**Kick-off: folding four-rotor crop sprayer, 1200 mm, 10 litres**

Our dealers serve growers and small contractors whose plots are too wet, steep or small for a tractor. They want a spraying quadcopter that one person can carry to the field edge. We sell it without propellers and flight batteries, which the buyer adds. Plan for 200 a year.

**What it must do**
- Carry 10 litres (10 kg) of spray, with 1200 mm between opposite rotors.
- Stay under 25 kg at take-off. Above that our customers need a different licence.
- Have full thrust of at least twice the take-off weight, for gusts.
- Fly at least 8 minutes from a full tank, and empty the tank within 5 minutes.
- Release the spray over a width of at least 1.3 m across the flight line.

**Transport**
- Fold by hand, without tools, to fit 700 x 700 x 750 mm, measured without propellers.
- Folded parts must stay put when the aircraft is tilted 15 degrees.

**What it must fit**
- Two 6-cell, 16 Ah packs with XT90 plugs, 44.4 V together and 3.9 kg the pair.
- Propellers up to 762 mm (30 inch), held by four M4 screws on a 31 mm circle.

**Conditions**
It works in dust, drizzle and its own spray, and is rinsed down after use. It lands on stubble and soft ground.

**Service**
Dealers do the repairs. Whatever breaks in a hard landing must be replaceable with hand tools from stocked spares.

**Cost**
The dealer's shelf price should be near 3,000 euros, so parts and assembly must stay below about 1,700. Electronics and motors will take most of that, which leaves little for the airframe and for tooling. Processes and suppliers are open.

# The design

## What 25 kg leaves for the machine

Liquid, packs and propellers take 10 + 3.9 + 0.4 = 14.3 kg. I budget 9.4 kg for the dry aircraft, which gives 23.7 kg at take-off. My parts estimate runs nearer 10.1 kg, so I size for 24.4 kg, or 239 N.

Twice that weight is 478 N, about 120 N a rotor. I choose a direct-drive outrunner rated at 14 kg (137 N) on a 30 inch propeller. Four give 548 N, or 2.3 times the weight. Hover takes about 2 N·m of the 2.9 N·m rated torque. The structural load case is 137 N upward at each rotor.

At 1200 mm across, neighbouring rotors stand 849 mm apart, so 762 mm propellers keep 86 mm between tips.

## Folding sideways, not down

With fixed arms the motors alone span 940 mm, so the arms must fold. Folding them down would make a small package, but the motors would hang about 45 mm above wet stubble, and each arm would drop as its latch opened.

I fold them sideways about a vertical pivot. The hinge faces meet 298 mm from the centre, and a swing of 135 degrees lays each tube parallel to a side of the body. The folded motors reach 298 mm from the centre, and their edges stay about 32 mm clear of the deck.

## A joint that locks without a screw

Full thrust bends the hinge with 137 N x 302 mm = 41 N·m. A screwed collar would carry it, but it takes time and can be forgotten. I use two flanges, 40 mm high, that butt in flight. Two hooks on the outer half snap behind a 4 mm upright pin in the inner half, and a side button pushes the pin out.

The hook face leans 6 degrees, so the spring wedges the pin and draws the flanges tight. The last 0.8 mm is square, so no load can drive the pin over the crest. This needs the bearing faces within 0.025 mm, so both halves are milled from 7075. Milling to that limit is expensive, but I accept it here and nowhere else. Hooks, pin and pivot have still to be calculated and tested for the 41 N·m, fatigue included.

Six disc springs press the pivot with 585 N through two fibre washers. The lower face has a mean radius of 3.5 mm and the upper one, under the sleeve, 2.6 mm, so a cautious friction of 0.2 gives 0.7 N·m. Lying on its side, motor and arm would pull with about 2.3 N·m about the pivot, so a folded arm stays put to about 18 degrees, or 16 with its propeller on.

## Arms and plates: glass instead of carbon

Carbon laminate would be lighter and stiffer. The cost aim decides against it: arm tubes and bottom plate are G10 glass-epoxy, and the other plates, the walls and the boom tubes are phenolic laminate.

The tubes are 30 x 2 mm, with a section modulus of 1,155 mm³. The worst plain section is the inner stub where it leaves its outermost clamp: 137 N x 371 mm / 1,155 mm³ = 44 MPa, about a sixth of G10's static strength. The peg screw's hole in the hinge can triple the stress beside it, so fatigue there must be worked out before release. Stiffness is the price. With a modulus of 18 GPa, a plain tube 371 mm long would let the rotor rise 7.5 mm at full thrust; the metal hinge and mount stiffen part of that length.

Each stub lies in three slit clamps between two 350 mm plates, 40 mm apart. The clamps tie the plates into a box, and the stub's moment becomes about 1.4 kN, up at the outermost clamp and down at the innermost. Plates and walls are routed, and tabs in slots locate the walls. Neither needs tooling.

## Tank in the middle, packs on top

The liquid is the one mass that changes in flight. I hang the tank centrally under the body, so the trim hardly moves as it empties. Putting it on the deck would raise 10 kg above the rotor arms and make the aircraft easier to tip on a bank. The packs sit on the deck, strapped down beside their sockets.

The tank is HDPE, rotation moulded with a 3 mm wall. Blow moulding needs a dearer tool than 200 a year will repay. The filler projects beyond the deck edge, so the cap comes off with the packs in place. The cap and atomizer discs are injection moulded in simple tools, and the cap's deep thread is turned afterwards.

The strainer hangs in the outlet. If it blocked, a tank without a second way out could only be tipped empty through the filler. So a bought drain cock sits in the tank's cone, above the strainer and 70 mm from the outlet's axis. It pushes into a 12 mm hole, as the breather does, and drains all but about 0.12 litre through a hose.

## Getting 1.3 m of spray width

Nozzles under the motors would be only 849 mm apart, so the sprayer needs booms. Two 20 mm tubes carry spinning discs 1.5 m apart, outside the propeller circles.

Discs set the droplet size by speed, so the pump needs little pressure. At 1.2 l/min each, accelerating the liquid takes 0.02 kg/s x 1,047 rad/s x (0.036 m)² = 0.027 N·m, against a motor rated at 0.028. Air drag and bearing friction come on top, so it must give way to a stronger one. The diaphragm pump gives 3.5 l/min for a demand of 2.4.

Each boom folds up through 88 degrees in a milled fork clamped to the landing gear. Three disc springs give 545 N on two faces of 5.9 mm mean radius, or 1.3 N·m at a friction of 0.2. The boom weighs 0.65 N·m. The booms must go up before the arms fold, because a folded arm lies across their path.

## Landing gear from one tube

Hoops, skids, rails and braces are all 14 x 1 mm aluminium tube, joined by sixteen identical turned tees. Welding would save the tees, but it would soften the tube and make a bent leg a factory repair. The skids wear foam sleeves and turn up at the rear. The pump hangs from a tray bolted under the two braces.

## Current, cooling and water

A power board under the deck puts the packs in series and feeds four 80 A speed controllers. At 24.4 kg, loaded hover draws about 68 A. The battery sockets are rated at 90 A, and nothing times a climb. So the flight controller holds the four motors to 83 A together, except for 3 s of full thrust in a minute. That leaves 7 A for spray gear and electronics, and still gives about 14 % more thrust than hover.

A fan in the side wall blows along the fins of each speed controller. Foam seals the battery sockets to the deck. Pump and atomizers run from a separate fused 12 V supply, so a spray fault cannot stop the flight controller.

The fans and vents leave the body open to damp air, spray and rinse water, so each part inside has its own protection. Speed controllers, atomizer controllers, regulator and power module are potted. The power and spray boards are varnished after soldering. Flight controller, radio, satellite receiver and fans are bought with coated electronics, and a breathing membrane covers the barometer. The plugs in the body, on the mast and on the landing gear are packed with silicone grease.

Three phase wires run through each arm. Folding draws 35 mm of wire, and a loop in the body gives 65. The boom hose and lead pass between the boom's two pivot screws.

## Building and repairing it

The landing gear comes first, then the floor with its clamps and stubs, the tank, pump and booms. The arms are built complete and pushed onto their stubs. Electronics and walls follow, and the deck closes the body. Peg screws set each motor level.

A dealer changes an arm by undoing one peg screw and one pinch screw and unplugging its wires. To reach the plugs, the dealer takes out the deck's 28 screws, and the power leads let it lift 150 mm. Booms and pump unplug at the landing gear.

## Check against the brief

Five changes below aren't in the model that follows: the pump's new position, stronger disc motors, tighter current limits, a carrying grip and dust filters. They hold up the release, and so do the strength and fatigue checks of hinges and arm tubes, the heat test of the battery plugs and the rinse test.

- **Tank, 10 litres:** met, 10.2 up to the breather.
- **1200 mm and 762 mm propellers:** met, with 86 mm between tips and four M4 threads on a 31 mm circle.
- **Under 25 kg:** 24.4 kg estimated, to be weighed. Glass laminate has used up part of the margin.
- **Twice the weight in thrust:** 2.3 on the motor's rating, to be tested.
- **8 minutes:** 80 % of 16 Ah at 68 A is 11 minutes, to be flown.
- **Tank empty in 5 minutes:** 10 / 2.4 = 4.2 minutes, to be tested. The disc motors have almost no continuous torque in reserve, so stronger ones are needed.
- **1.3 m spray width:** met, 1.5 m.
- **Folded size:** met, about 600 x 615 x 680 mm.
- **Folding without tools:** met, with a button on each arm and about 4 N at each boom's tip.
- **Carried by one person:** about 14 kg with packs, but the model has no handle. A grip must be added and tried.
- **15 degrees of tilt:** about 18 calculated, 16 with propellers on, to be tested.
- **Packs:** plugs and voltage met. A climb stays within the sockets' 90 A rating, spray gear included, but full thrust sends about 240 A through them. Three seconds of that and 57 s at 90 A heat them like a steady 103 A, which is too much. The flight controller must allow full thrust less often and less current in between, and plugs and sockets must then pass a heat test at those limits.
- **Drizzle and rinsing:** to be tested. Water can still enter at the fans and vents, so potting, coating and grease must pass a test with spray and rinse water.
- **Dust:** not shown. The fans draw it in unfiltered, so filters must be worked out, and fins and motors tested.
- **Stubble and soft ground:** not met. The pump clears hard ground by only 29 mm, less than the 45 mm I refused for folded motors. It must move up onto the braces, to one side of the tank's outlet. Lying crosswise there, as it does now, it would leave no room for the hose and lead that enter the boom's fork, so it has to be turned along the flight line. It is 169 mm long and the braces leave 146 mm between them, so it has to stand above them. Its mounting under the tank, its hoses and leads, and the way it comes out for repair have to be worked out, with the drain cock kept in reach. The landing must then be tested.
- **Repair with hand tools:** met for arms, legs and complete booms. The tank must be emptied before its outlet comes off, and the drain cock does this even with a blocked strainer. The last 0.12 litre runs into a bowl.
- **Cost:** not costed. Parts and assembly must be priced against the 1,700 euros. Glass and phenolic laminate, one tube size with one tee, and cheap moulds serve it.

design.py (build123d, millimetres) builds the pieces and their assembly, and ends with product, the parts list, where each made piece names the folder of its shop programs. Its other words: bodies: what moves as one, the first standing still; joins: how the copies of a body hold; joints: a tree, each at 0 in the pose drawn; after: joints that move first; holds_by: the pair that keeps a setting, or hand, or load; stops: copies that meet at the end of a range; springs: their two ends; cables: drawn only; order: each copy with the way it comes from, and how far; show: about six seconds of the product at work; comes_out: pulls right out; carries: the load of its use; yearly: how many are made in a year; spec: the ratings, loads, sizes and flows of such a product; drives: what moves each axis; tools: tool points with their payload; balances: it walks, flies, swims or balances; tolerances: datums, sizes and fits that matter, by piece. Part 1 of 3:

FILE: design.py
"""Folding spraying quadcopter, 1200 mm, 10 litres, as sold: without propellers and flight batteries."""
import math

from build123d import *


UP = (Align.CENTER, Align.CENTER, Align.MIN)
DOWN = (Align.CENTER, Align.CENTER, Align.MAX)
CUT = Mode.SUBTRACT
SIGNS = (-1, 1)
PITCH = {2.5: 0.45, 3: 0.5, 4: 0.7, 5: 0.8}
M3_HOLE, M3_LOOSE, M4_HOLE, M5_HOLE, M25_HOLE = 3.2, 3.4, 4.5, 5.5, 2.7
LEAD_IN = 0.5  # chamfer at the mouth of each socket
SLIT, SPLIT = 1, 0.4  # gap of a slit collar; what each half of a split clamp stands back from the axis
# Every screw that ends in a tapped metal hole is set with medium threadlocker; the others have nylon-insert nuts.
# The nuts of the arm pivots, which carry the drag's torque, get threadlocker as well.
# Hooks, latch pins and buttons get waterproof grease; the fibre washers of the pivots stay dry.
# Power board and spray board are varnished after soldering, with their contacts masked; the plugs in the body, on the mast and on the landing gear are packed with silicone grease.

# ---- body
DECK = 415  # top of the top plate above the ground
PLATE, PLATE_T, PLATE_CORNER = 350, 3, 40
BAY = 40  # between the plates
CEILING = DECK - PLATE_T
FLOOR = CEILING - BAY
BELLY = FLOOR - PLATE_T
ARM_Z = FLOOR + BAY / 2
ARM_ANGLES = (225, 315, 45, 135)  # the first two at the filler end
WALL_AT, WALL_L, WALL_T = 169, 264, 2
TAB, TAB_AT, TAB_PLAY, RELIEF = 24, 84, 0.2, 2.4
STRAP_X, STRAP_Y = (-136, -42, 42, 136), (-57, 47)
POST_AT = 82
PORT_D, PORT_PITCH, PORT_Z = 15, 30, -2  # round vents of the end walls
LOUVRE, LOUVRE_LEAN, LOUVRE_X, LOUVRE_Z = (28, 2.5), 24, range(-100, 81, PORT_PITCH), 4
DRAIN, DRAIN_AT = (20, 5), (5, -13.5)
SMA_HOLE, SMA_AT = 6.5, ((-3 * PORT_PITCH, PORT_Z), (7, 4))  # SMA bulkhead sockets, 1/4-36
FAN, FAN_T, FAN_PITCH, FAN_BORE, FAN_Y = 30, 7, 24, 27.6, 74
FAN_LEAD_Y, FAN_NOTCH = 56, 4.4  # a fan's plug passes the air hole, and its sleeved lead is laid into this notch
VOLTS = 44.4
XT90, XT90_H, XT90_PINS, XT90_HOLE, XT90_X = (10.4, 21), 25, 11, 5.2, 13  # XT90 battery sockets
POWER_Y, POWER_BOARD, POWER_T, POWER_SCREW_X, POWER_GAP = -131, (96, 56), 2, 26, 3
DECK_SEAL_T = 4  # closed-cell foam, squeezed to the gap: it seals round the sockets and keeps the solder side off the deck
SPRAY_Y, SPRAY_BOARD, SPRAY_T, SPRAY_HOLES, SPRAY_POST = 126, (84, 60), 1.6, (76, 52), 6
GROMMET_HOLE, GROMMET_AT = 20, (150, -40)  # its bore passes an XT30 plug beside the other leads
HOOD_Y, HOOD, HOOD_POSTS, HOOD_H, HOOD_WINDOW = 114, (150, 94), (142, 86), 20, (112, 13)
HOOD_HATCH, HOOD_HATCH_X = (16, 34), 54
MAST_AT, MAST_D, MAST_TOP = (-94, 140), 5, 540
MAST_HATCH, MAST_HATCH_AT = (20, 13), (-95, 104)
FOOT_ARM, FOOT_T, FOOT_SLOT, FOOT_SCREW_R, HUB_D, HUB_H = (36, 7), 2.5, (7.4, M3_HOLE), 12, 9, 12
SEAT_D, SEAT_T, MAST_BORE, MAST_GRIP = 36, 2, 5.1, 9
GNSS, GNSS_H = 68, 16
ESC, ESC_AT, ESC_FIN = (70, 34, 24), (123, FAN_Y), 10  # each lies behind a fan, its fins along the stream
CONTROLLER, PAD_T = (62, 44, 16), 3
REGULATOR, REGULATOR_Y = (74, 40, 20), 62
MODULE, MODULE_Y = (44, 28, 12), -60
HEAD_ESC, HEAD_ESC_AT = (14, 28, 7), (58, 140)
RADIO = (76, 48, 13)

# ---- arms; x runs outward along the tube
ROTOR_R, HINGE_R = 600, 298
TUBE_D, TUBE_WALL, SOCKET_BORE, SOCKET_D = 30, 2, 30.1, 34
CLAMP_R, CLAMP_SCREW_Y = (174, 194, 214), 19.5
CLAMP_W, CLAMP_T, CLAMP_END, CLAMP_TAP, CLAMP_NOTCH = 48, 8, 15, 7, 17.2
CLAMP_LIP, CLAMP_LIP_BORE = 2, 27  # the stub stops on this lip of the innermost clamp, whose peg screw sets the motor level
LUG_H, LUG_L, LUG_OUT, PINCH_AT = 12, 9, 25, 20.5  # pinch lug of every arm socket
SAW_D, SAW_IN, SAW_OUT = 50, 6, 36  # the slitting saw's centre: in from the socket's mouth, and out from its axis
FLANGE_T, FLANGE_H, FLANGE_EDGE, FLANGE_INNER, HINGE_L, PEG_X = 9, 40, -26, 17.5, 47, 27.5
PEG_LAND, PEG_LAND_W = 18.1, 6  # a low ridge on each socket seats the peg screw and gives it 3 mm of thread
PIVOT, PIVOT_D, SHIM_T, EAR_GAP = (FLANGE_T / 2, 22.5), 4, 0.5, 24
KNUCKLE_UP, KNUCKLE_DOWN = EAR_GAP / 2 - SHIM_T - 0.3, EAR_GAP / 2 - SHIM_T  # a fibre washer lies on either face
PIVOT_HEAD_Z, PIVOT_SINK, PIVOT_SINK_Z = 17, 7, 16.5  # the screw's head is sunk in the upper ear, clear of the floor
SLEEVE_D, SLEEVE_PLAY = 6, 0.03  # it slides in the upper ear and presses the knuckle on the lower
SLEEVE_L = PIVOT_HEAD_Z - KNUCKLE_UP - SHIM_T
# Disc springs: outside, inside, thickness, free height; travel as fitted; discs nested in a pack; packs in series
ARM_SPRINGS = ((8, 4.2, 0.4, 0.6), 0.15, 3, 2)
FOLD, STOP_Y, HORN = 135, 16.8, (2, 13)  # the knuckle's horn meets a flat on the outer half, from and to so far beyond the pivot
WAY_D, WAY_Y, WAY_BUSH = 14, 6.5, (12, 8)  # cable way of the inner half; bore and length of its lining
GROOVE_W, GROOVE_DEEP, GROOVE_INNER, GROOVE_OUTER = 3, 2, (-8, 12), (-23, -9)
LATCH_X, LATCH_Y, LATCH_TRAVEL, LATCH_PIN, LATCH_PIN_HOLE, LATCH_PIN_L = -FLANGE_T / 2, -19, 3.5, 4, 3.97, 36
LATCH_RESERVE, LATCH_PLAY = 0.5, 0.1  # travel left for the pin to take up wear; its play in the slot, all of it behind the pin
HOOK_Z, HOOK_L, HOOK_PLAY, WINDOW_Y = (8, 15), 13, 0.3, -16
BARB, BARB_LAND, BARB_WEDGE, HOOK_RAMP = 1.5, 0.5, 6, 12  # past the pin's centre; width of its crest; degrees of its face and of its ramp
BARB_FLAT = 0.8  # the last of the barb's face stands square, so that no load drives the pin over the crest
LATCH_FIT = 0.025  # the barbs' faces and the slot's loaded wall lie within this of their places from the mating faces
BUTTON_BORE, BUTTON_D, BUTTON_END, SPRING_SEAT = 6, 5.94, -12, -2  # inside of the latch
BUTTON_PROFILE = ((BUTTON_D, 17.5), (4.5, 3.5), (7.5, 4))  # diameter and length, from the inner end
SPRING_D, SPRING_WIRE, SPRING_COILS, SPRING_FREE = 5.5, 0.6, 6, 14
STUB_L = HINGE_R - FLANGE_T - (CLAMP_R[0] - CLAMP_T / 2 + CLAMP_LIP)
MOUNT_H, MOUNT_ROOF, MOUNT_MOUTH, MOUNT_SEAT, MOUNT_NECK, MOUNT_PEG, MOUNT_WAY, MOUNT_BLEND = 22, 3, -85, -50, -47, -69, 14, 6.2
MOUNT_HALF = ((-55, PEG_LAND), (-44, PEG_LAND), (-28, 30), (42, 22), (42, 10), (39, 6))
POCKET_HALF = ((-43, 11), (-20, 26.5), (28, 21), (35, 10))
COVER_T, COVER_SCREWS, COVER_TAP = 1.5, [(x, s * y) for x, y in ((-29, 24.5), (37.5, 17.5)) for s in SIGNS], 6
COVER_VENT, COVER_VENT_X = (26, 4), range(-18, 23, 8)
VENT, VENT_X, VENT_Z = (12, 2), range(-12, 21, 4), -1
MOTOR_D, MOTOR_H, MOTOR_CIRCLE, PROP_CIRCLE, MOTOR_SLOT, MOTOR_EYE, LEAD_HOLE, LEAD_X = 91, 40, 35, 31, (9.5, M4_HOLE), 20, 14, -32.5
ARM_L = ROTOR_R + MOUNT_SEAT - HINGE_R - FLANGE_T

# ---- landing gear; heights run along the leg, from the skid's axis
GEAR_D, GEAR_WALL, GEAR_BORE = 14, 1, 14.1
FOAM_D, FOAM_BORE, FOAM_GAP = 38, 13.6, 4
TRACK, LEG_Y, LEG_LEAN, LEG_BEND = 434, 116, 7, 50
SADDLE_T, SADDLE_W, SADDLE_H, SADDLE_X, SADDLE_SCREW_Y = 14, 32, 10, 90, 11
SKID_Z, HOOP_Z = FOAM_D / 2, BELLY - SADDLE_H
SKID_FRONT, SKID_KNEE, SKID_BEND, SKID_RISE, SKID_TAIL = -283, 222, 100, 28, 42
TEE_D, TEE_BACK, TEE_SEAT, TEE_BOLT, TEE_L, TEE_CHAMFER = 18, 11, 9, 17, 24, 2
TEE_SCREW_L = 18  # it passes the tube's near wall and presses the far one into the tee; its head stays clear
TEE_SCREW_Z = math.sqrt((GEAR_D / 2 - GEAR_WALL) ** 2 - 1.5 ** 2) - TEE_SCREW_L
RAIL_MID, RAIL_PITCH, BRACE_Y = 104, 22, 80
RAIL_LOW, RAIL_HIGH = RAIL_MID - RAIL_PITCH / 2, RAIL_MID + RAIL_PITCH / 2
SIN, COS = math.sin(math.radians(LEG_LEAN)), math.cos(math.radians(LEG_LEAN))
BRACE_X, BRACE_Z = TRACK / 2 - RAIL_LOW * SIN, SKID_Z + RAIL_LOW * COS
RAIL_L, BRACE_L = 2 * (LEG_Y - TEE_SEAT), 2 * (BRACE_X - TEE_SEAT)
LEG_TOP = (HOOP_Z - SKID_Z) / COS  # where the leg's line meets the hoop's top
TIE_AT, TIE_CABLE = (135, 215, 290), 10
PLUG_D, PLUG_L, PLUG_Y, PLUG_X = 7, 24, -60, 110  # in-line plugs of the booms, on the upper rails, and of the pump, on a brace

# ---- tank; heights run down from its crown
TANK_Z, TANK_WALL = BELLY - 1, 3
TANK_R, TANK_SIDE_R, TANK_PANEL = 169, 164, 105
OUTLET_D, OUTLET_END, OUTLET_THREAD_Z = 38, -193, -190.5
TANK_HALF = ((90, 0), (100, -23), (TANK_R, -23), (TANK_R, -137), (OUTLET_D / 2, -175), (OUTLET_D / 2, OUTLET_END))
TANK_BLENDS = (8, 6, 12, 65, 4)
SPOUT_Y, SPOUT_R, SPOUT_TOP, SPOUT_CHIN, SPOUT_FALL, SPOUT_FLARE = -211, 39, -28, -66, 8, ((39, -178), (85, -120))
NECK_D, NECK_BORE, NECK_TOP = 50, 42, -10
NECK_PITCH, NECK_TURNS, NECK_THREAD_Z = 5, 2, -23.5  # moulded trapezoid thread of filler and outlet
RIDGE, RIDGE_W, THREAD_ANGLE = 2, 2.6, 30  # its height, its width at the root, and between its flanks
THREAD_PLAY, THREAD_TIP, THREAD_LAG = 0.5, 1.9, 0.25  # in cap and nut: radial play, the groove's floor, and its shift as they are tightened
TANK_NUT_AT, TANK_NUT_HOLE = 52, 7
BREATHER_AT, BREATHER_HOLE = (0, 140, TANK_HALF[1][1]), 12  # on the shoulder, under the body
COCK_R, COCK_SLOPE = 70, (TANK_HALF[3][1] - TANK_HALF[4][1]) / (TANK_HALF[3][0] - TANK_HALF[4][0])  # drain cock, square to the tank's cone
COCK_AT, COCK_WAY = (COCK_R, 0, TANK_HALF[4][1] + (COCK_R - TANK_HALF[4][0]) * COCK_SLOPE), (COCK_SLOPE, 0, -1)
GASKET_T, GASKET_SQUEEZE = 2, 0.4
CAP_D, CAP_H, CAP_T, CAP_RIBS = 60, 20, 2.5, 12
CAP_SEAT, CAP_RELIEF = 1.5, 4  # under the cap's roof the bore grips the gasket; below it the thread runs out
CAP_Z = NECK_TOP + GASKET_T - GASKET_SQUEEZE + CAP_T - CAP_H
CAP_THREAD_Z = CAP_H - CAP_T - CAP_SEAT - CAP_RELIEF / 2  # where the groove ends, in the relief
CUP_D, CUP_BORE, CUP_H, CUP_FLANGE, CUP_FLANGE_T, CUP_FLOOR = 34, 22, 50, 38.5, 4, 5
CUP_PORT, CUP_PORT_PITCH, CUP_PORT_Z, CUP_TURN, CUP_CHAMFER = 10, 1, -37, 208, 2
CUP_SUMP, CUP_DRAIN, CUP_FACE, CUP_FACE_D, CUP_TAP, SEAL_T = 22, 8, 14, 18, 8.5, 1.5  # bowl, drain and the port's sealing face
CUP_Z = TANK_Z + OUTLET_END - GASKET_T + GASKET_SQUEEZE
NUT_D, NUT_H, NUT_SEAT, NUT_BORE, NUT_RELIEF = 50, 23, 19, 34.4, 6  # a union nut holds the cup at any angle, and frees it with its hose on
NUT_Z = CUP_Z - CUP_FLANGE_T + NUT_SEAT
NUT_THREAD_Z = NUT_RELIEF / 2 - NUT_SEAT  # where the groove ends, in the relief
BASKET_D, BASKET_H = 20, 18  # the strainer
TRAY, TRAY_BOLT_X, PUMP_FEET, PUMP_SLOT = (84, 178), 36, (62, 82), 12
CRUSH_D, CRUSH_L, CRUSH_HOLE = 6, 12, 6.2  # spacers in the braces keep the tray's bolts from flattening them
TRAY_Z = BRACE_Z - GEAR_D / 2 - PLATE_T
PUMP_DROP, PUMP_FOOT, PUMP_PORT = 42, 8, (-84, 38, 12)  # its axis under the tray; the port from the axis
PUMP_COVER_Z, PUMP_COVER_SCREWS = 31, [(x, s * 15) for x in (-84, -54) for s in SIGNS]

# ---- booms; x runs outward from the plane of the legs
BOOM_D, BOOM_WALL, BOOM_BORE, BOOM_L, BOOM_SWING = 20, 1, 20.1, 495, 88
BOOM_PIVOT, BOOM_PIN, FORK_W, FORK_H, FORK_BACK, FORK_NOSE, FORK_FLOOR, FORK_CHEEK_R, FORK_GAP = 29, 6, 36, 42, 10, 43, 4, 8, 26
FORK_SCREW_Y, FORK_TAP, FORK_WAY, FORK_WAY_Y = 12, 7, 6, 4  # ways for hose and lead
SHOULDER_L, FRICTION_L, SHOULDER_THREAD = 6, 10, 6  # the plain pivot screw, and the one that carries the springs
FRICTION_DISC, THRUST_WASHER = (16, 6.2, SHIM_T), (18, 6.4, 1.6)  # a fibre disc lies on either face of one cheek
BOOM_SPRINGS = ((12.5, 6.2, 0.7, 1), 0.2, 1, 3)  # 545 N, for 1.3 N m of drag against 0.65 of the boom's weight
ROOT, ROOT_BLOCK, ROOT_D, ROOT_L, ROOT_SEAT, ROOT_WAY, ROOT_NOTCH, ROOT_NOTCH_Z = 25, 14, 24, 34, 12, 12, 6, 2
HEAD_W, HEAD_T, HEAD_H, HEAD_SCREW_Y, HEAD_TAP = 34, 7, 13, 13.5, 8
SHELF_Z, SHELF_T, SHELF_NOSE, SPINNER_X, SPINNER_SCREW_Y, FEED_HOLE = -17, 3, (21, 10), 8, 9, 7
SPINNER_D, SPINNER_H = 28, 25
DISC_D, DISH_D, DISC_T, DISC_DEEP, DISC_RIBS, DISC_RIB, DISC_CIRCLE = 72, 58, 2, 10, 24, (1.4, 2.5), 14


# ---------------------------------------------------------------- shared features
def toward(point, way):
    """A place at the point, with its z along the way."""
    return Location(Plane(origin=point, z_dir=way))


def hole(point, way, d, depth):
    with Locations(toward(point, way)):
        Cylinder(d / 2, depth, align=UP, mode=CUT)


def blind_thread(point, way, d, depth):
    hole(point, way, d, depth)
    hole(point, way, d - PITCH[d], depth + 2 * PITCH[d])


def socket_bore(point, way, d, depth):
    hole(point, way, d, depth)
    with Locations(toward(point, way)):
        Cone(d / 2 + LEAD_IN, d / 2, LEAD_IN, align=UP, mode=CUT)


def corners(x, y):
    return [(a * x, b * y) for a in SIGNS for b in SIGNS]


def on_circle(d, count, first=45):
    turns = [math.radians(first + 360 * k / count) for k in range(count)]
    return [(d / 2 * math.cos(a), d / 2 * math.sin(a)) for a in turns]


def both_sides(half):
    return [(x, -y) for x, y in half] + list(half[::-1])


def near(sketch, *points):
    return [v for v in sketch.vertices() if any(math.dist((v.X, v.Y), p) < 0.01 for p in points)]


def spring_stack(size, travel, nested, packs):
    """The places of a stack's disc springs from z = 0 upward, and its height."""
    t = size[2]
    pack = size[3] - travel + (nested - 1) * t
    turned = lambda k, n: Pos(0, 0, (k + 1) * pack - (nested - 1 - n) * t) * Rot(180, 0, 0)
    return [turned(k, n) if k % 2 else Pos(0, 0, k * pack + n * t) for k in range(packs) for n in range(nested)], packs * pack


def flat_piece(face, thickness, holes):
    """A routed plate on z = 0; holes are {diameter: places}."""
    with BuildPart() as plate:
        extrude(face, amount=thickness, dir=(0, 0, 1))
        for d, places in holes.items():
            with Locations(*places):
                Cylinder(d / 2, thickness, align=UP, mode=CUT)
    return plate.part


def tube(d, wall, start, end, holes=()):
    """A tube along x; holes are (x, way, through both walls)."""
    with BuildPart() as piece:
        with BuildSketch(Plane.YZ.offset(start)):
            Circle(d / 2)
            Circle(d / 2 - wall, mode=CUT)
        extrude(amount=end - start)
        for x, way, through in holes:
            hole(Vector(x, 0, 0) + Vector(way) * d / 2, -Vector(way), M3_HOLE, d if through else d / 2)
    return piece.part


# ---------------------------------------------------------------- body
CLAMP_HOLES = [tuple((Rot(0, 0, a) * Pos(r, s * CLAMP_SCREW_Y)).position)[:2] for a in ARM_ANGLES for r in CLAMP_R for s in SIGNS]
POST_HOLES = corners(POST_AT, POST_AT)
HOOD_HOLES = corners(HOOD_POSTS[0] / 2, HOOD_POSTS[1] / 2)
FOOT_HOLES = [(MAST_AT[0] + x, MAST_AT[1] + y) for x, y in on_circle(2 * FOOT_SCREW_R, 4)]
POWER_HOLES = [(s * POWER_SCREW_X, POWER_Y) for s in SIGNS]
SPRAY_POSTS = [(x, SPRAY_Y + y) for x, y in corners(SPRAY_HOLES[0] / 2, SPRAY_HOLES[1] / 2)]
SADDLE_HOLES = [(x, y + s * SADDLE_SCREW_Y) for x, y in corners(SADDLE_X, LEG_Y) for s in SIGNS]
TANK_HOLES = corners(TANK_NUT_AT, TANK_NUT_AT)
GROMMETS = [(s * GROMMET_AT[0], GROMMET_AT[1]) for s in SIGNS]
FAN_HOLES = [(s * FAN_Y + x, y) for s in SIGNS for x, y in corners(FAN_PITCH / 2, FAN_PITCH / 2)]
WALL_SLOTS = [(x, y, 0) for x, y in corners(TAB_AT, WALL_AT)] + [(x, y, 90) for x, y in corners(WALL_AT, TAB_AT)]
HOOD_SLOTS = [(0, s * HOOD_POSTS[1] / 2, 0) for s in SIGNS] + [(s * HOOD_POSTS[0] / 2, 0, 90) for s in SIGNS]
DRILLED = {
    "top_plate": {M3_HOLE: CLAMP_HOLES + POST_HOLES + FOOT_HOLES + POWER_HOLES + [(x, HOOD_Y + y) for x, y in HOOD_HOLES]},
    "bottom_plate": {M3_HOLE: CLAMP_HOLES + POST_HOLES + SPRAY_POSTS, M4_HOLE: SADDLE_HOLES, M5_HOLE: TANK_HOLES},
    "front_wall": {SMA_HOLE: SMA_AT},
    "side_wall": {M3_HOLE: FAN_HOLES},
    "hood_plate": {M3_HOLE: HOOD_HOLES},
    "mount_cover": {M25_HOLE: COVER_SCREWS},
    "pump_tray": {M3_HOLE: corners(TRAY_BOLT_X, BRACE_Y)},
}


def tab_slots(places):
    """Slots for a tab or a strap, with corner reliefs at both ends; places are (x, y, angle)."""
    long, wide = TAB + TAB_PLAY, WALL_T + TAB_PLAY
    with BuildSketch() as slot:
        Rectangle(long - wide, wide)
        with GridLocations(long - wide, 0, 2, 1):
            SlotOverall(2 * wide, wide, rotation=90)
    return [Location((x, y, 0), (0, 0, a)) * slot.sketch for x, y, a in places]


def centre_plate():
    with BuildSketch() as plate:
        Rectangle(PLATE, PLATE)
        chamfer(plate.vertices(), PLATE_CORNER)
        fillet(plate.vertices(), 6)
        add(tab_slots(WALL_SLOTS), mode=CUT)
    return plate.sketch


def top_plate_face():
    with BuildSketch() as plate:
        add(centre_plate())
        add(tab_slots([(x, y, 90) for x in STRAP_X for y in STRAP_Y] + [(x, HOOD_Y + y, a) for x, y, a in HOOD_SLOTS]), mode=CUT)
        with Locations(*[(s * XT90_X, POWER_Y) for s in SIGNS]):
            RectangleRounded(XT90[0] + 0.4, XT90[1] + 0.4, 1.5, mode=CUT)
        with Locations(MAST_HATCH_AT):
            RectangleRounded(*MAST_HATCH, 2, mode=CUT)
        with Locations((HOOD_HATCH_X, HOOD_Y)):
            RectangleRounded(*HOOD_HATCH, 4, mode=CUT)
    return plate.sketch


def bottom_plate_face():
    with BuildSketch() as plate:
        add(centre_plate())
        with Locations(*GROMMETS):
            Circle(GROMMET_HOLE / 2, mode=CUT)
    return plate.sketch


def tabbed_wall(length, height, tabs, top_t=PLATE_T):
    with BuildSketch() as wall:
        Rectangle(length, height)
        with Locations(*[(x, (top_t - PLATE_T) / 2) for x in tabs]):
            Rectangle(TAB, height + PLATE_T + top_t)
        with Locations(*[(x + u, v) for x in tabs for u, v in corners((TAB + RELIEF) / 2, height / 2)]):
            Circle(RELIEF / 2, mode=CUT)
    return wall.sketch


def body_wall():
    return tabbed_wall(WALL_L, BAY, (-TAB_AT, TAB_AT))


def front_wall_face():
    with BuildSketch() as wall:
        add(body_wall())
        with Locations(*[(k * PORT_PITCH, PORT_Z) for k in (-2, -1, 1, 2, 3)]):
            Circle(PORT_D / 2, mode=CUT)
        with Locations(*[(x, LOUVRE_Z) for x in LOUVRE_X]):
            SlotOverall(*LOUVRE, rotation=90 - LOUVRE_LEAN, mode=CUT)
        with Locations(DRAIN_AT):
            SlotOverall(*DRAIN, mode=CUT)
    return wall.sketch


def rear_wall_face():
    with BuildSketch() as wall:
        add(body_wall())
        with Locations(*[(s * k * PORT_PITCH, PORT_Z) for k in (1, 2, 3) for s in SIGNS]):
            Circle(PORT_D / 2, mode=CUT)
    return wall.sketch


def side_wall_face():
    with BuildSketch() as wall:
        add(body_wall())
        with GridLocations(2 * FAN_Y, 0, 2, 1):
            Circle(FAN_BORE / 2 - 0.8, mode=CUT)
        with GridLocations(FAN_Y + FAN_LEAD_Y, 0, 2, 1):
            SlotCenterToCenter(FAN_Y - FAN_LEAD_Y, FAN_NOTCH, mode=CUT)
    return wall.sketch


def hood_plate_face():
    with BuildSketch() as plate:
        RectangleRounded(*HOOD, 3)
        add(tab_slots(HOOD_SLOTS), mode=CUT)
    return plate.sketch


def hood_front_face():
    with BuildSketch() as wall:
        add(tabbed_wall(HOOD_POSTS[0] - 8, HOOD_H, (0,), WALL_T))
        RectangleRounded(*HOOD_WINDOW, 4, mode=CUT)
    return wall.sketch


def hood_side_face():
    return tabbed_wall(HOOD_POSTS[1] - 8, HOOD_H, (0,), WALL_T)


def make_top_plate():
    return flat_piece(top_plate_face(), PLATE_T, DRILLED["top_plate"])


def make_bottom_plate():
    return flat_piece(bottom_plate_face(), PLATE_T, DRILLED["bottom_plate"])


def make_front_wall():
    return flat_piece(front_wall_face(), WALL_T, DRILLED["front_wall"])


def make_rear_wall():
    return flat_piece(rear_wall_face(), WALL_T, {})


def make_side_wall():
    return flat_piece(side_wall_face(), WALL_T, DRILLED["side_wall"])


def make_hood_plate():
    return flat_piece(hood_plate_face(), WALL_T, DRILLED["hood_plate"])


def make_hood_front():
    return flat_piece(hood_front_face(), WALL_T, {})


def make_hood_side():
    return flat_piece(hood_side_face(), WALL_T, {})


def socket_outline(more=0):
    """Section of an XT90 socket: the chamfered end, toward +y, is its minus."""
    with BuildSketch() as outline:
        Rectangle(XT90[0] + 2 * more, XT90[1] + 2 * more)
        chamfer(outline.vertices().group_by(Axis.Y)[-1], 2.6)
        fillet(outline.vertices().group_by(Axis.Y)[0], 1.4)
    return outline.sketch


def make_power_board():
    with BuildSketch() as board:
        RectangleRounded(*POWER_BOARD, 3)
    return flat_piece(board.sketch, POWER_T, {M3_HOLE: [(x, 0) for x, _ in POWER_HOLES], XT90_HOLE: corners(XT90_X, XT90_PINS / 2)})


def deck_seal_face():
    with BuildSketch() as seal:
        RectangleRounded(*POWER_BOARD, 3)
        with GridLocations(2 * XT90_X, 0, 2, 1):
            add(socket_outline(-0.3), mode=CUT)
        with GridLocations(2 * POWER_SCREW_X, 0, 2, 1):
            Circle(3, mode=CUT)
    return seal.sketch


def make_deck_seal():
    return flat_piece(deck_seal_face(), DECK_SEAL_T, {})


def make_spray_board():
    with BuildSketch() as board:
        RectangleRounded(*SPRAY_BOARD, 3)
    return flat_piece(board.sketch, SPRAY_T, {M3_HOLE: corners(SPRAY_HOLES[0] / 2, SPRAY_HOLES[1] / 2)})


def foot_cross():
    with BuildSketch() as cross:
        for a in (45, 135):
            SlotOverall(*FOOT_ARM, rotation=a)
        fillet(near(cross, *on_circle(FOOT_ARM[1] * math.sqrt(2), 4, 0)), 2.5)
        with PolarLocations(FOOT_SCREW_R, 4, 45):
            SlotOverall(*FOOT_SLOT, mode=CUT)
    return cross.sketch


def make_mast_foot():
    with BuildPart() as foot:
        extrude(foot_cross(), amount=FOOT_T)
        Cylinder(HUB_D / 2, HUB_H, align=UP)
        hole((0, 0, HUB_H), (0, 0, -1), MAST_BORE, MAST_GRIP)
    return foot.part


MAST_L = MAST_TOP - DECK - 2 * (HUB_H - MAST_GRIP)


def make_mast():
    with BuildPart() as rod:
        Cylinder(MAST_D / 2, MAST_L, align=UP)
    return rod.part


def make_mast_seat():
    with BuildPart() as seat:
        Cylinder(SEAT_D / 2, SEAT_T, align=UP)
        Cylinder(HUB_D / 2, HUB_H, align=UP)
        hole((0, 0, HUB_H), (0, 0, -1), MAST_BORE, MAST_GRIP)
    return seat.part


# ---------------------------------------------------------------- arms
def lugged_ring(out=LUG_OUT, turn=0, blend=4.2):
    """Section of a socket at its pinch lug, which points to -x."""
    with BuildSketch() as ring:
        Circle(SOCKET_D / 2)
        with Locations((-out / 2, 0)):
            Rectangle(out, LUG_H)
        root = math.sqrt(SOCKET_D ** 2 - LUG_H ** 2) / 2
        fillet(near(ring, *[(-root, s * LUG_H / 2) for s in SIGNS]), blend)
    return ring.sketch.rotate(Axis.Z, turn)


def socket_section(*turns):
    """Section of a socket with the ridges of its peg screws, which point so many degrees from +x."""
    touch = math.atan2(PEG_LAND_W / 2, PEG_LAND) + math.acos(SOCKET_D / 2 / math.hypot(PEG_LAND, PEG_LAND_W / 2))
    with BuildSketch() as section:
        Circle(SOCKET_D / 2)
        for turn in turns:
            Polygon(*both_sides([(SOCKET_D / 2 * math.cos(touch), SOCKET_D / 2 * math.sin(touch)), (PEG_LAND, PEG_LAND_W / 2)]), align=None, rotation=turn)
    return section.sketch


HINGE_PEGS, MOUNT_PEGS = (90,), (0, 180)


def clamp_web(notch):
    with BuildSketch() as web:
        Rectangle(CLAMP_W, BAY)
        with GridLocations(0, 2 * notch + 8.6, 1, 2):
            RectangleRounded(30, 8.6, 4.2, mode=CUT)
        with Locations((CLAMP_W / 2, 0)):
            RectangleRounded(13, 18, 4.2, mode=CUT)
    return web.sketch


CLAMP_PINCH_X = (CLAMP_T / 2 + CLAMP_END) / 2


def clamp_ring(*pegs):
    return lugged_ring(CLAMP_W / 2) + socket_section(*pegs)


def arm_clamp(web, section, depth):
    with BuildPart() as clamp:
        extrude(Plane.YZ * web, amount=CLAMP_T / 2, both=True)  # web
        extrude(Plane.YZ * section, amount=CLAMP_END)
        socket_bore((CLAMP_END, 0, 0), (-1, 0, 0), SOCKET_BORE, depth)
        for y, z in corners(CLAMP_SCREW_Y, BAY / 2):
            blind_thread((0, y, z), (0, 0, -z), 3, CLAMP_TAP)
        hole((CLAMP_PINCH_X, -PINCH_AT, 0), (0, 0, 1), M3_LOOSE, LUG_H)
        hole((CLAMP_PINCH_X, -PINCH_AT, 0), (0, 0, -1), 3, LUG_H)
        with Locations((0, -CLAMP_W / 2, 0)):
            Box(3 * CLAMP_END, CLAMP_W / 2, SLIT, mode=CUT)
    return clamp.part


def make_root_clamp():
    return arm_clamp(clamp_web(CLAMP_NOTCH), clamp_ring(), CLAMP_END + CLAMP_T)


def make_end_clamp():
    with BuildPart() as clamp:
        add(arm_clamp(clamp_web(PEG_LAND), clamp_ring(*HINGE_PEGS), CLAMP_END + CLAMP_T / 2 - CLAMP_LIP))
        socket_bore((-CLAMP_T / 2, 0, 0), (1, 0, 0), CLAMP_LIP_BORE, CLAMP_T)
        hole((CLAMP_PINCH_X, 0, 0), (0, 0, 1), 3, SOCKET_D)
    return clamp.part


STUB_HOLES = [(x, (0, 0, 1), False) for x in (CLAMP_R[0] + CLAMP_PINCH_X - HINGE_R, -PEG_X)]
ARM_HOLES = [(PEG_X, (0, 0, 1), False), (ROTOR_R - HINGE_R + MOUNT_PEG, (0, 1, 0), True)]


def make_arm_stub():
    return tube(TUBE_D, TUBE_WALL, -FLANGE_T - STUB_L, -FLANGE_T, STUB_HOLES)


def make_arm_tube():
    return tube(TUBE_D, TUBE_WALL, FLANGE_T, FLANGE_T + ARM_L, ARM_HOLES)


def hinge_socket(side):
    """The slit tube socket of a hinge half, on the side -1 (inner) or 1 (outer) of the mating plane x = 0."""
    with BuildPart() as socket:
        extrude(Plane.YZ.offset(side * FLANGE_T) * socket_section(*HINGE_PEGS), amount=side * (HINGE_L - FLANGE_T))
        extrude(Plane.YZ.offset(side * HINGE_L) * lugged_ring(), amount=-side * LUG_L)
        socket_bore((side * HINGE_L, 0, 0), (-side, 0, 0), SOCKET_BORE, HINGE_L - FLANGE_T)
        hole((side * PEG_X, 0, 0), (0, 0, 1), 3, SOCKET_D)
        pinch = (side * (HINGE_L - LUG_L / 2), -PINCH_AT, 0)
        hole(pinch, (0, 0, -1), M3_LOOSE, LUG_H)
        hole(pinch, (0, 0, 1), 3, LUG_H)
        with Locations((side * (HINGE_L - SAW_IN), -SAW_OUT, 0)):
            Cylinder(SAW_D / 2, SLIT, mode=CUT)
    return socket.part


def flange_groove(x, span):
    with BuildSketch() as groove:
        with Locations((x, sum(span) / 2)):
            SlotOverall(span[1] - span[0], GROOVE_W, rotation=90)
    return groove.sketch


KNUCKLE_Y = (PIVOT[1] - FLANGE_T / 2, PIVOT[1] + FLANGE_T / 2)


def folded(x, y):
    """Where a point of the outer half lies when the arm is folded."""
    return tuple(Vector(PIVOT) + (Vector(x, y) - Vector(PIVOT)).rotate(Axis.Z, FOLD))[:2]


def knuckle_outline():
    """The folded arm stops on its horn, between heel and tip."""
    r, (heel, tip) = FLANGE_T / 2, [folded(PIVOT[0] + out, STOP_Y) for out in HORN]
    back = (-FLANGE_T, tip[1] - tip[0] - FLANGE_T)
    lean = math.atan2(heel[1] - PIVOT[1], heel[0] - PIVOT[0]) - math.acos(r / math.dist(heel, PIVOT))
    tangent = (PIVOT[0] + r * math.cos(lean), PIVOT[1] + r * math.sin(lean))
    with BuildSketch() as knuckle:
        with BuildLine():
            Polyline(tangent, heel, tip, back, (-FLANGE_T, 0), (0, 0), (0, KNUCKLE_Y[0]), (PIVOT[0], KNUCKLE_Y[0]))
            ThreePointArc((PIVOT[0], KNUCKLE_Y[0]), (FLANGE_T, PIVOT[1]), tangent)
        make_face()
        for corner, radius in ((heel, 4), (tip, 2), (back, 8)):
            fillet(near(knuckle, corner), radius)
    return knuckle.sketch


def hook_windows():
    """One for each hook, open to the flange's edge; the button's bore runs on between them."""
    with BuildSketch() as windows:
        with Locations(*[(WINDOW_Y, s * sum(HOOK_Z) / 2) for s in SIGNS]):
            RectangleRounded(15, HOOK_Z[1] - HOOK_Z[0] + 2 * HOOK_PLAY, 2.2, align=(Align.MAX, Align.CENTER))
    return windows.sketch


def latch_slot():
    """The pin bears on it above and below each hook. It opens in the flange's edges as a slot, not a round hole"""
    with BuildSketch() as slot:
        with Locations((LATCH_X - LATCH_PLAY / 2 + 0.01, LATCH_Y + (LATCH_TRAVEL - LATCH_RESERVE) / 2)):
            SlotCenterToCenter(LATCH_TRAVEL + LATCH_RESERVE, LATCH_PIN + LATCH_PLAY, rotation=90)
    return slot.sketch


def make_inner_hinge():
    with BuildPart() as half:
        with Locations((0, FLANGE_EDGE, 0)):
            Box(FLANGE_T, FLANGE_INNER - FLANGE_EDGE, FLANGE_H, align=(Align.MAX, Align.MIN, Align.CENTER))
        extrude(Plane.XY.offset(-KNUCKLE_DOWN) * knuckle_outline(), amount=KNUCKLE_DOWN + KNUCKLE_UP, dir=(0, 0, 1))
        add(hinge_socket(-1))
        socket_bore((0, WAY_Y, 0), (-1, 0, 0), WAY_D, FLANGE_T)
        hole((*PIVOT, FLANGE_H / 2), (0, 0, -1), PIVOT_D, FLANGE_H)
        extrude(Plane.YZ * hook_windows(), amount=-FLANGE_T, mode=CUT)
        extrude(latch_slot(), amount=FLANGE_H / 2, both=True, mode=CUT)
        hole((LATCH_X, FLANGE_EDGE, 0), (0, 1, 0), BUTTON_BORE, SPRING_SEAT - FLANGE_EDGE)
        extrude(Plane.XY.offset(FLANGE_H / 2) * flange_groove(-FLANGE_T / 2, GROOVE_INNER), amount=-GROOVE_DEEP, mode=CUT)
    return half.part


def barb_face(y):
    """A point of the face that the pin bears on: a wedge, and a flat before the crest."""
    wedge = math.radians(BARB_WEDGE)
    return LATCH_X - LATCH_PIN / 2 / math.cos(wedge) - min(y - LATCH_Y, BARB - BARB_FLAT) * math.tan(wedge), y


def hook_outline():
    """The ramp meets the pin at 24 degrees and lifts it 3; the spring then pushes it behind the barb's flat, which locks, and up its wedge, which draws the flanges tight."""
    stem, crest = LATCH_Y - LATCH_RESERVE - LATCH_PIN / 2 - 0.1, LATCH_Y + BARB
    ramp = barb_face(crest)[0] - BARB_LAND
    with BuildSketch() as hook:
        Polygon((1, FLANGE_EDGE), (1, crest), (0, crest), (0, stem), *map(barb_face, (stem, crest - BARB_FLAT, crest)), (ramp, crest),
                (-HOOK_L, crest - (ramp + HOOK_L) * math.tan(math.radians(HOOK_RAMP))), (-HOOK_L, FLANGE_EDGE), align=None)
        fillet(near(hook, (0, stem), barb_face(stem)), 2.05)
        fillet(near(hook, (-HOOK_L, FLANGE_EDGE)), 3)
    return hook.sketch


def eared_flange():
    with BuildSketch() as flange:
        with BuildLine():
            Polyline((0, PIVOT[1]), (0, FLANGE_EDGE), (FLANGE_T, FLANGE_EDGE), (FLANGE_T, PIVOT[1]))
            ThreePointArc((FLANGE_T, PIVOT[1]), (PIVOT[0], KNUCKLE_Y[1]), (0, PIVOT[1]))
        make_face()
    return flange.sketch


def make_outer_hinge():
    with BuildPart() as half:
        extrude(eared_flange(), amount=FLANGE_H / 2, both=True)
        add(hinge_socket(1))
        with BuildSketch(Plane.YZ):  # gap for the knuckle; its floor runs on along the socket as the flat that meets the horn
            with Locations((STOP_Y, 0)):
                Rectangle(2 * FLANGE_T, EAR_GAP, align=(Align.MIN, Align.CENTER))
        extrude(amount=HINGE_L, mode=CUT)
        for s in SIGNS:
            extrude(Plane.XY.offset(s * HOOK_Z[0]) * hook_outline(), amount=s * (HOOK_Z[1] - HOOK_Z[0]))
        socket_bore((0, 0, 0), (1, 0, 0), TUBE_D - 2 * TUBE_WALL, FLANGE_T)
        hole((*PIVOT, 0), (0, 0, -1), PIVOT_D, FLANGE_H)
        hole((*PIVOT, 0), (0, 0, 1), SLEEVE_D, FLANGE_H)
        hole((*PIVOT, PIVOT_SINK_Z), (0, 0, 1), PIVOT_SINK, FLANGE_H)
        extrude(Plane.XY.offset(FLANGE_H / 2) * flange_groove(FLANGE_T / 2, GROOVE_OUTER), amount=-GROOVE_DEEP, mode=CUT)
    return half.part


def make_pivot_sleeve():
    return ring(SLEEVE_D - SLEEVE_PLAY, PIVOT_D, SLEEVE_L)


def make_latch_button():
    with BuildPart() as button:
        z = 0
        for d, length in BUTTON_PROFILE:
            with Locations((0, 0, z)):
                Cylinder(d / 2, length, align=UP)
            z += length
        ends = button.edges().filter_by(GeomType.CIRCLE).sort_by(Axis.Z)
        chamfer([ends[0], ends[-1]], LEAD_IN)
        hole((0, BUTTON_D, BUTTON_END - LATCH_Y), (0, -1, 0), LATCH_PIN_HOLE, 2 * BUTTON_D)
    return button.part


def make_latch_spring():
    return ring(SPRING_D, SPRING_D - 2 * SPRING_WIRE, SPRING_SEAT - BUTTON_END)


def mount_outline():
    with BuildSketch() as outline:
        Polygon(*both_sides(MOUNT_HALF), align=None)
        for point, r in zip(MOUNT_HALF[1:], (8, 8, 3, 2, 5)):
            fillet(near(outline, *both_sides([point])), r)
    return outline.sketch


def mount_neck():
    """Section where the round socket runs into the flat body."""
    with BuildSketch() as neck:
        Circle(SOCKET_D / 2)
        Rectangle(2 * MOUNT_HALF[0][1], MOUNT_H)
        fillet(near(neck, *corners(math.sqrt(SOCKET_D ** 2 - MOUNT_H ** 2) / 2, MOUNT_H / 2)), MOUNT_BLEND)
    return neck.sketch


def mount_pocket():
    with BuildSketch() as pocket:
        Polygon(*both_sides(POCKET_HALF), align=None)
        fillet(pocket.vertices(), 5)
    return pocket.sketch


def mount_openings():
    with BuildSketch() as openings:
        Circle(MOTOR_EYE / 2)
        with Locations((LEAD_X, 0)):
            Circle(LEAD_HOLE / 2)
        with PolarLocations(MOTOR_CIRCLE / 2, 4, 45):
            SlotOverall(*MOTOR_SLOT)
    return openings.sketch


def make_motor_mount():
    with BuildPart() as mount:
        extrude(mount_outline(), amount=MOUNT_H / 2, both=True)
        with Locations(toward((MOUNT_MOUTH, 0, 0), (1, 0, 0))):
            Cylinder(SOCKET_D / 2, MOUNT_NECK - MOUNT_MOUTH, align=UP)
        extrude(Plane.YZ.offset(MOUNT_MOUTH) * socket_section(*MOUNT_PEGS), amount=MOUNT_HALF[0][0] - MOUNT_MOUTH)
        extrude(Plane.YZ.offset(MOUNT_NECK) * mount_neck(), amount=MOUNT_HALF[0][0] - MOUNT_NECK)
        extrude(Plane.YZ.offset(MOUNT_MOUTH) * lugged_ring(turn=90), amount=LUG_L)
        extrude(Plane.XY.offset(-MOUNT_H / 2) * mount_pocket(), amount=MOUNT_H - MOUNT_ROOF, mode=CUT)
        extrude(mount_openings(), amount=MOUNT_H, mode=CUT)
        socket_bore((MOUNT_MOUTH, 0, 0), (1, 0, 0), SOCKET_BORE, MOUNT_SEAT - MOUNT_MOUTH)
        hole((MOUNT_SEAT, 0, 0), (1, 0, 0), MOUNT_WAY, 12)
        for x, y in COVER_SCREWS:
            blind_thread((x, y, -MOUNT_H / 2), (0, 0, 1), 2.5, COVER_TAP)
        with BuildSketch(Plane.XZ):
            with Locations(*[(x, VENT_Z) for x in VENT_X]):
                SlotOverall(*VENT, rotation=90)
        extrude(amount=SOCKET_D, both=True, mode=CUT)
        hole((MOUNT_PEG, -SOCKET_D, 0), (0, 1, 0), 3, 2 * SOCKET_D)
        pinch = (MOUNT_MOUTH + LUG_L / 2, 0, -PINCH_AT)
        hole(pinch, (0, -1, 0), M3_LOOSE, LUG_H)
        hole(pinch, (0, 1, 0), 3, LUG_H)
        hole((MOUNT_MOUTH + SAW_IN, -SLIT / 2, -SAW_OUT), (0, 1, 0), SAW_D, SLIT)
    return mount.part


def mount_cover_face():
    with BuildSketch() as cover:
        add(mount_outline())
        with Locations((MOUNT_NECK + 1, 0)):
            Rectangle(30, 2 * SOCKET_D, align=(Align.MAX, Align.CENTER), mode=CUT)
        with Locations(*[(x, 0) for x in COVER_VENT_X]):
            SlotOverall(*COVER_VENT, rotation=90, mode=CUT)
    return cover.sketch


def make_mount_cover():
    return flat_piece(mount_cover_face(), COVER_T, DRILLED["mount_cover"])


# ---------------------------------------------------------------- landing gear
def leg_point(height):
    """(x, z) on the axis of the right leg."""
    return TRACK / 2 - height * SIN, SKID_Z + height * COS


def make_leg_hoop():
    (foot_x, foot_z), (top_x, _) = leg_point(TEE_SEAT), leg_point(LEG_TOP)
    with BuildPart() as hoop:
        with BuildLine() as path:
            FilletPolyline((-foot_x, 0, foot_z), (-top_x, 0, HOOP_Z), (top_x, 0, HOOP_Z), (foot_x, 0, foot_z), radius=LEG_BEND)
        with BuildSketch(Plane((-foot_x, 0, foot_z), z_dir=(SIN, 0, COS))):
            Circle(GEAR_D / 2)
            Circle(GEAR_D / 2 - GEAR_WALL, mode=CUT)
        sweep(path=path.wire())
        for s in SIGNS:
            x, z = leg_point(TEE_BOLT)
            across = Vector(s * COS, 0, SIN)
            hole(Vector(s * x, 0, z) - across * GEAR_D, across, M3_HOLE, 2 * GEAR_D)
            for x, z in map(leg_point, (RAIL_LOW, RAIL_HIGH)):
                hole((s * x, 0, z), (0, -1, 0), M3_HOLE, GEAR_D)
    return hoop.part


def skid_path(start):
    with BuildLine(Plane.YZ) as path:
        Line((start, 0), (SKID_KNEE, 0))
        JernArc((SKID_KNEE, 0), (1, 0), SKID_BEND, SKID_RISE)
        rise = math.radians(SKID_RISE)
        PolarLine((SKID_KNEE + SKID_BEND * math.sin(rise), SKID_BEND * (1 - math.cos(rise))), SKID_TAIL, SKID_RISE)
    return path.wire()


def bent_sleeve(start, d, bore):
    with BuildPart() as sleeve:
        with BuildSketch(Plane((0, start, 0), z_dir=(0, 1, 0))):
            Circle(d / 2)
            Circle(bore / 2, mode=CUT)
        sweep(path=skid_path(start))
    return sleeve.part

def make_skid():
    with BuildPart() as skid:
        add(bent_sleeve(SKID_FRONT, GEAR_D, GEAR_D - 2 * GEAR_WALL))
        for s in SIGNS:
            hole((0, s * LEG_Y, 0), (0, 0, -1), M3_HOLE, GEAR_D)
    return skid.part


FOAM_WALL = (FOAM_D - FOAM_BORE) / 2
FRONT_FOAM, MIDDLE_FOAM = (SKID_FRONT, -LEG_Y - FOAM_GAP), (FOAM_GAP - LEG_Y, LEG_Y - FOAM_GAP)


def make_front_foam():
    return tube(FOAM_D, FOAM_WALL, *FRONT_FOAM)


def make_middle_foam():
    return tube(FOAM_D, FOAM_WALL, *MIDDLE_FOAM)


def make_rear_foam():
    return bent_sleeve(LEG_Y + FOAM_GAP, FOAM_D, FOAM_BORE)


RAIL_HOLES = [(s * (LEG_Y - TEE_BOLT), (0, COS, SIN), True) for s in SIGNS]
LOW_RAIL_HOLES = RAIL_HOLES + [(s * BRACE_Y, (0, 1, 0), False) for s in SIGNS]
BRACE_HOLES = [(s * x, (0, 0, 1), True) for x in (BRACE_X - TEE_BOLT, TRAY_BOLT_X) for s in SIGNS]


def make_upper_rail():
    return tube(GEAR_D, GEAR_WALL, -RAIL_L / 2, RAIL_L / 2, RAIL_HOLES)


def make_lower_rail():
    return tube(GEAR_D, GEAR_WALL, -RAIL_L / 2, RAIL_L / 2, LOW_RAIL_HOLES)


def make_brace():
    with BuildPart() as brace:
        add(tube(GEAR_D, GEAR_WALL, -BRACE_L / 2, BRACE_L / 2, BRACE_HOLES))
        for s in SIGNS:
            hole((s * TRAY_BOLT_X, 0, 0), (0, 0, -1), CRUSH_HOLE, GEAR_D)
    return brace.part


def make_tee():
    with BuildPart() as tee:
        with Locations((0, 0, -TEE_BACK)):
            Cylinder(TEE_D / 2, TEE_BACK + TEE_L, align=UP)
        chamfer(tee.edges().group_by(Axis.Z)[0], TEE_CHAMFER)
        chamfer(tee.edges().group_by(Axis.Z)[-1], LEAD_IN)
        socket_bore((0, 0, TEE_L), (0, 0, -1), GEAR_BORE, TEE_L - TEE_SEAT)
        hole((-TEE_D, 0, 0), (1, 0, 0), GEAR_BORE, 2 * TEE_D)
        hole((0, -TEE_D, TEE_BOLT), (0, 1, 0), M3_HOLE, 2 * TEE_D)
        hole((0, 0, 0), (0, 0, -1), 3, TEE_BACK)
    return tee.part


def half_clamp(width, height, d):
    """One half of a split clamp on a tube of diameter d."""
    with BuildSketch() as half:
        with Locations((0, SPLIT)):
            Rectangle(width, height - SPLIT, align=(Align.CENTER, Align.MIN))
        chamfer(half.vertices().group_by(Axis.Y)[-1], LEAD_IN)
        Circle(d / 2, mode=CUT)
    return half.sketch


def clamp_half(outline, thickness, screw_y, screw_hole):
    with BuildPart() as half:
        extrude(Plane.YZ * outline, amount=thickness / 2, both=True)
        for s in SIGNS:
            hole((0, s * screw_y, 0), (0, 0, 1), screw_hole, 2 * screw_y)
    return half.part


def saddle_outline():
    return half_clamp(SADDLE_W, SADDLE_H, GEAR_D)


def make_saddle():
    return clamp_half(saddle_outline(), SADDLE_T, SADDLE_SCREW_Y, 4)


def make_saddle_cap():
    return clamp_half(saddle_outline(), SADDLE_T, SADDLE_SCREW_Y, M4_HOLE)


# ---------------------------------------------------------------- tank and pump
def thread_turn(radius, width):
    """One turn of the trapezoid thread, outward from that radius and so wide at its crest."""
    foot = RIDGE + 0.4
    root = width + 2 * foot * math.tan(math.radians(THREAD_ANGLE / 2))
    with BuildPart() as ridge:
        with BuildLine() as path:
            Helix(NECK_PITCH, NECK_PITCH, radius)
        with BuildSketch(Plane.XZ):
            Polygon(*both_sides([(radius + RIDGE - foot, root / 2), (radius + RIDGE, width / 2)]), align=None)
        sweep(path=path.wire(), is_frenet=True)
    return ridge.part


RIDGE_CREST = RIDGE_W - 2 * RIDGE * math.tan(math.radians(THREAD_ANGLE / 2))
CAP_MINOR, NUT_MINOR = NECK_D + 2 * THREAD_PLAY, OUTLET_D + 2 * THREAD_PLAY
RELIEF_DEEP = RIDGE + 0.1


def thread_bore(way, minor, relief_end, relief_w):
    """The bore and relief for a neck's thread, from the origin; both ends of the thread are chamfered to below its root."""
    r, root = minor / 2, minor / 2 + RELIEF_DEEP
    hole((0, 0, 0), way, minor, relief_end)
    with Locations(toward((0, 0, 0), way)):
        Cone(root, r, RELIEF_DEEP, align=UP, mode=CUT)
        with Locations((0, 0, relief_end - relief_w)):
            Cone(r, root, RELIEF_DEEP, align=DOWN, mode=CUT)
            Cylinder(root, relief_w, align=UP, mode=CUT)


def tank_body(inset):
    """The tank's outer shape, or with the wall as inset the room inside: 10.2 litres up to the breather."""
    with BuildPart() as drum:
        with BuildSketch(Plane.XZ) as section:
            Polygon(*TANK_HALF[::-1], *[(-x, z) for x, z in TANK_HALF], align=None)
            for (x, z), r in zip(TANK_HALF, TANK_BLENDS):
                fillet(near(section, (x, z), (-x, z)), r)
            if inset:
                offset(amount=-inset)
                fillet(section.vertices().group_by(Axis.Y)[0], 2)
            split(bisect_by=Plane.YZ)
        revolve(axis=Axis.Z)
        with BuildSketch():  # the flanks lie back from the front and rear panels
            Rectangle(3 * TANK_R, 3 * TANK_R)
            Circle(TANK_SIDE_R - inset, mode=CUT)
            Rectangle(2 * (TANK_PANEL - inset), 3 * TANK_R, mode=CUT)
        extrude(amount=OUTLET_END, mode=CUT)
    with BuildPart() as spout:
        with BuildSketch(Plane.XY.offset(SPOUT_TOP - inset)) as plan:
            with BuildLine():
                Polyline((SPOUT_R, SPOUT_Y), *SPOUT_FLARE, *[(-x, y) for x, y in SPOUT_FLARE[::-1]], (-SPOUT_R, SPOUT_Y))
                ThreePointArc((-SPOUT_R, SPOUT_Y), (0, SPOUT_Y - SPOUT_R), (SPOUT_R, SPOUT_Y))
            make_face()
            fillet([v for v in plan.vertices() if abs(v.Y - SPOUT_FLARE[0][1]) < 0.01], 50)
            if inset:
                offset(amount=-inset, kind=Kind.INTERSECTION)
        extrude(amount=-80)
        split(bisect_by=Plane((0, SPOUT_Y - SPOUT_R, SPOUT_CHIN + inset)).rotated((-SPOUT_FALL, 0, 0)))
        rims = [e for e in spout.edges() if e.center().Y < SPOUT_FLARE[1][1] - 5 and abs(e.tangent_at().Z) < 0.9]
        fillet(rims, 8 - inset)
    with BuildPart() as body:
        add(drum.part)
        add(spout.part)
        fillet(body.edges(Select.NEW), 3 + inset)
        with Locations((0, SPOUT_Y, NECK_TOP - inset)):
            Cylinder(NECK_D / 2 - inset, 25, align=DOWN)
        if not inset:
            for turn in range(NECK_TURNS):
                add(Pos(0, SPOUT_Y, NECK_THREAD_Z + turn * NECK_PITCH) * thread_turn(NECK_D / 2, RIDGE_CREST))
                add(Pos(0, 0, OUTLET_THREAD_Z + turn * NECK_PITCH) * thread_turn(OUTLET_D / 2, RIDGE_CREST))
    return body.part


def make_tank():
    with BuildPart() as tank:
        add(tank_body(0))
        add(tank_body(TANK_WALL), mode=CUT)
        hole((0, SPOUT_Y, NECK_TOP), (0, 0, -1), NECK_BORE, 2 * TANK_WALL)
        hole((0, 0, OUTLET_END), (0, 0, 1), CUP_BORE, 2 * TANK_WALL)
        hole(BREATHER_AT, (0, 0, -1), BREATHER_HOLE, 2 * TANK_WALL)
        hole(Vector(COCK_AT) + Vector(COCK_WAY), -Vector(COCK_WAY), BREATHER_HOLE, 3 * TANK_WALL)
        for x, y in TANK_HOLES:
            hole((x, y, 0), (0, 0, -1), TANK_NUT_HOLE, 2 * TANK_WALL)
    return tank.part


def cap_blank():
    """The cap as moulded, before its bore is turned and threaded."""
    with BuildPart() as cap:
        with BuildSketch():
            Circle(CAP_D / 2)
        extrude(amount=CAP_H, taper=1)
        fillet(cap.edges().group_by(Axis.Z)[-1], 1.5)
        with PolarLocations(CAP_D / 2 - 0.8, CAP_RIBS):
            Cone(1.9, 1.4, CAP_H - 2, align=UP)
        Cone(CAP_MINOR / 2, CAP_MINOR / 2 - 0.2, CAP_H - CAP_T, align=UP, mode=CUT)
    return cap.part


def make_tank_cap():
    with BuildPart() as cap:
        add(cap_blank())
        hole((0, 0, 0), (0, 0, 1), CAP_MINOR, CAP_H - CAP_T)
        thread_bore((0, 0, 1), CAP_MINOR, CAP_H - CAP_T - CAP_SEAT, CAP_RELIEF)
        for turn in range(1, 5):
            add(Pos(0, 0, CAP_THREAD_Z - turn * NECK_PITCH) * thread_turn(CAP_MINOR / 2, THREAD_TIP), mode=CUT)
    return cap.part


def make_outlet_nut():
    with BuildPart() as nut:
        Cylinder(NUT_D / 2, NUT_H, align=DOWN)  # knurled
        chamfer(nut.edges(), LEAD_IN)
        hole((0, 0, 0), (0, 0, -1), NUT_BORE, NUT_H)
        thread_bore((0, 0, -1), NUT_MINOR, NUT_SEAT, NUT_RELIEF)
        for turn in range(4):
            add(Pos(0, 0, NUT_THREAD_Z + turn * NECK_PITCH) * thread_turn(NUT_MINOR / 2, THREAD_TIP), mode=CUT)
    return nut.part


def make_outlet_cup():
    with BuildPart() as cup:
        Cylinder(CUP_FLANGE / 2, CUP_FLANGE_T, align=DOWN)
        Cylinder(CUP_D / 2, CUP_H, align=DOWN)
        chamfer(cup.edges().group_by(Axis.Z)[0], CUP_CHAMFER)
        hole((0, 0, 0), (0, 0, -1), CUP_BORE, CUP_SUMP)
        hole((0, 0, 0), (0, 0, -1), CUP_DRAIN, CUP_H - CUP_FLOOR)
        hole((CUP_FACE, 0, CUP_PORT_Z), (1, 0, 0), CUP_FACE_D, CUP_D)
        hole((CUP_FACE, 0, CUP_PORT_Z), (-1, 0, 0), CUP_PORT, CUP_TAP)  # M10 x 1
        hole((CUP_FACE, 0, CUP_PORT_Z), (-1, 0, 0), CUP_PORT - CUP_PORT_PITCH, CUP_TAP + 4 * CUP_PORT_PITCH)
    return cup.part


PUMP_HOLES = corners(PUMP_FEET[0] / 2, PUMP_FEET[1] / 2)


def pump_tray_face():
    with BuildSketch() as tray:
        RectangleRounded(*TRAY, 4)
        with Locations(*PUMP_HOLES):
            SlotOverall(PUMP_SLOT, M4_HOLE, rotation=90, mode=CUT)
    return tray.sketch


def make_pump_tray():
    return flat_piece(pump_tray_face(), PLATE_T, DRILLED["pump_tray"])


# ---------------------------------------------------------------- booms
FORK_BOTTOM = -ROOT / 2 - FORK_FLOOR
FORK_WAYS = [(0, s * FORK_WAY_Y, 0) for s in SIGNS]


def rail_jaw():
    """Side view of a jaw that lies on both rails."""
    with BuildSketch() as jaw:
        with Locations((SPLIT, 0)):
            Rectangle(FORK_BACK - SPLIT, FORK_H, align=(Align.MIN, Align.CENTER))
        fillet(jaw.vertices().group_by(Axis.X)[-1], 3)
        with GridLocations(0, RAIL_PITCH, 1, 2):
            Circle(GEAR_D / 2, mode=CUT)
    return jaw.sketch


def fork_outline():
    with BuildSketch() as fork:
        Polygon((SPLIT, -FORK_H / 2), (FORK_BACK, -FORK_H / 2), (FORK_BACK + 8, FORK_BOTTOM), (FORK_NOSE, FORK_BOTTOM), (FORK_NOSE, -ROOT / 2 + 2),
                (BOOM_PIVOT + FORK_CHEEK_R, FORK_CHEEK_R), (FORK_BACK, FORK_CHEEK_R), (FORK_BACK, FORK_H / 2), (SPLIT, FORK_H / 2), align=None)
        fillet(near(fork, (BOOM_PIVOT + FORK_CHEEK_R, FORK_CHEEK_R)), FORK_CHEEK_R)
        fillet(near(fork, (FORK_BACK, FORK_CHEEK_R), (FORK_BACK + 8, FORK_BOTTOM)), 5.5)
        fillet(near(fork, (FORK_BACK, FORK_H / 2), (FORK_BACK, -FORK_H / 2)), 3)
        with GridLocations(0, RAIL_PITCH, 1, 2):
            Circle(GEAR_D / 2, mode=CUT)
    return fork.sketch


def fork_gap():
    with BuildSketch() as gap:
        with Locations((FORK_BACK, 0)):
            RectangleRounded(FORK_NOSE + 5, FORK_GAP, 4.2, align=(Align.MIN, Align.CENTER))
    return gap.sketch
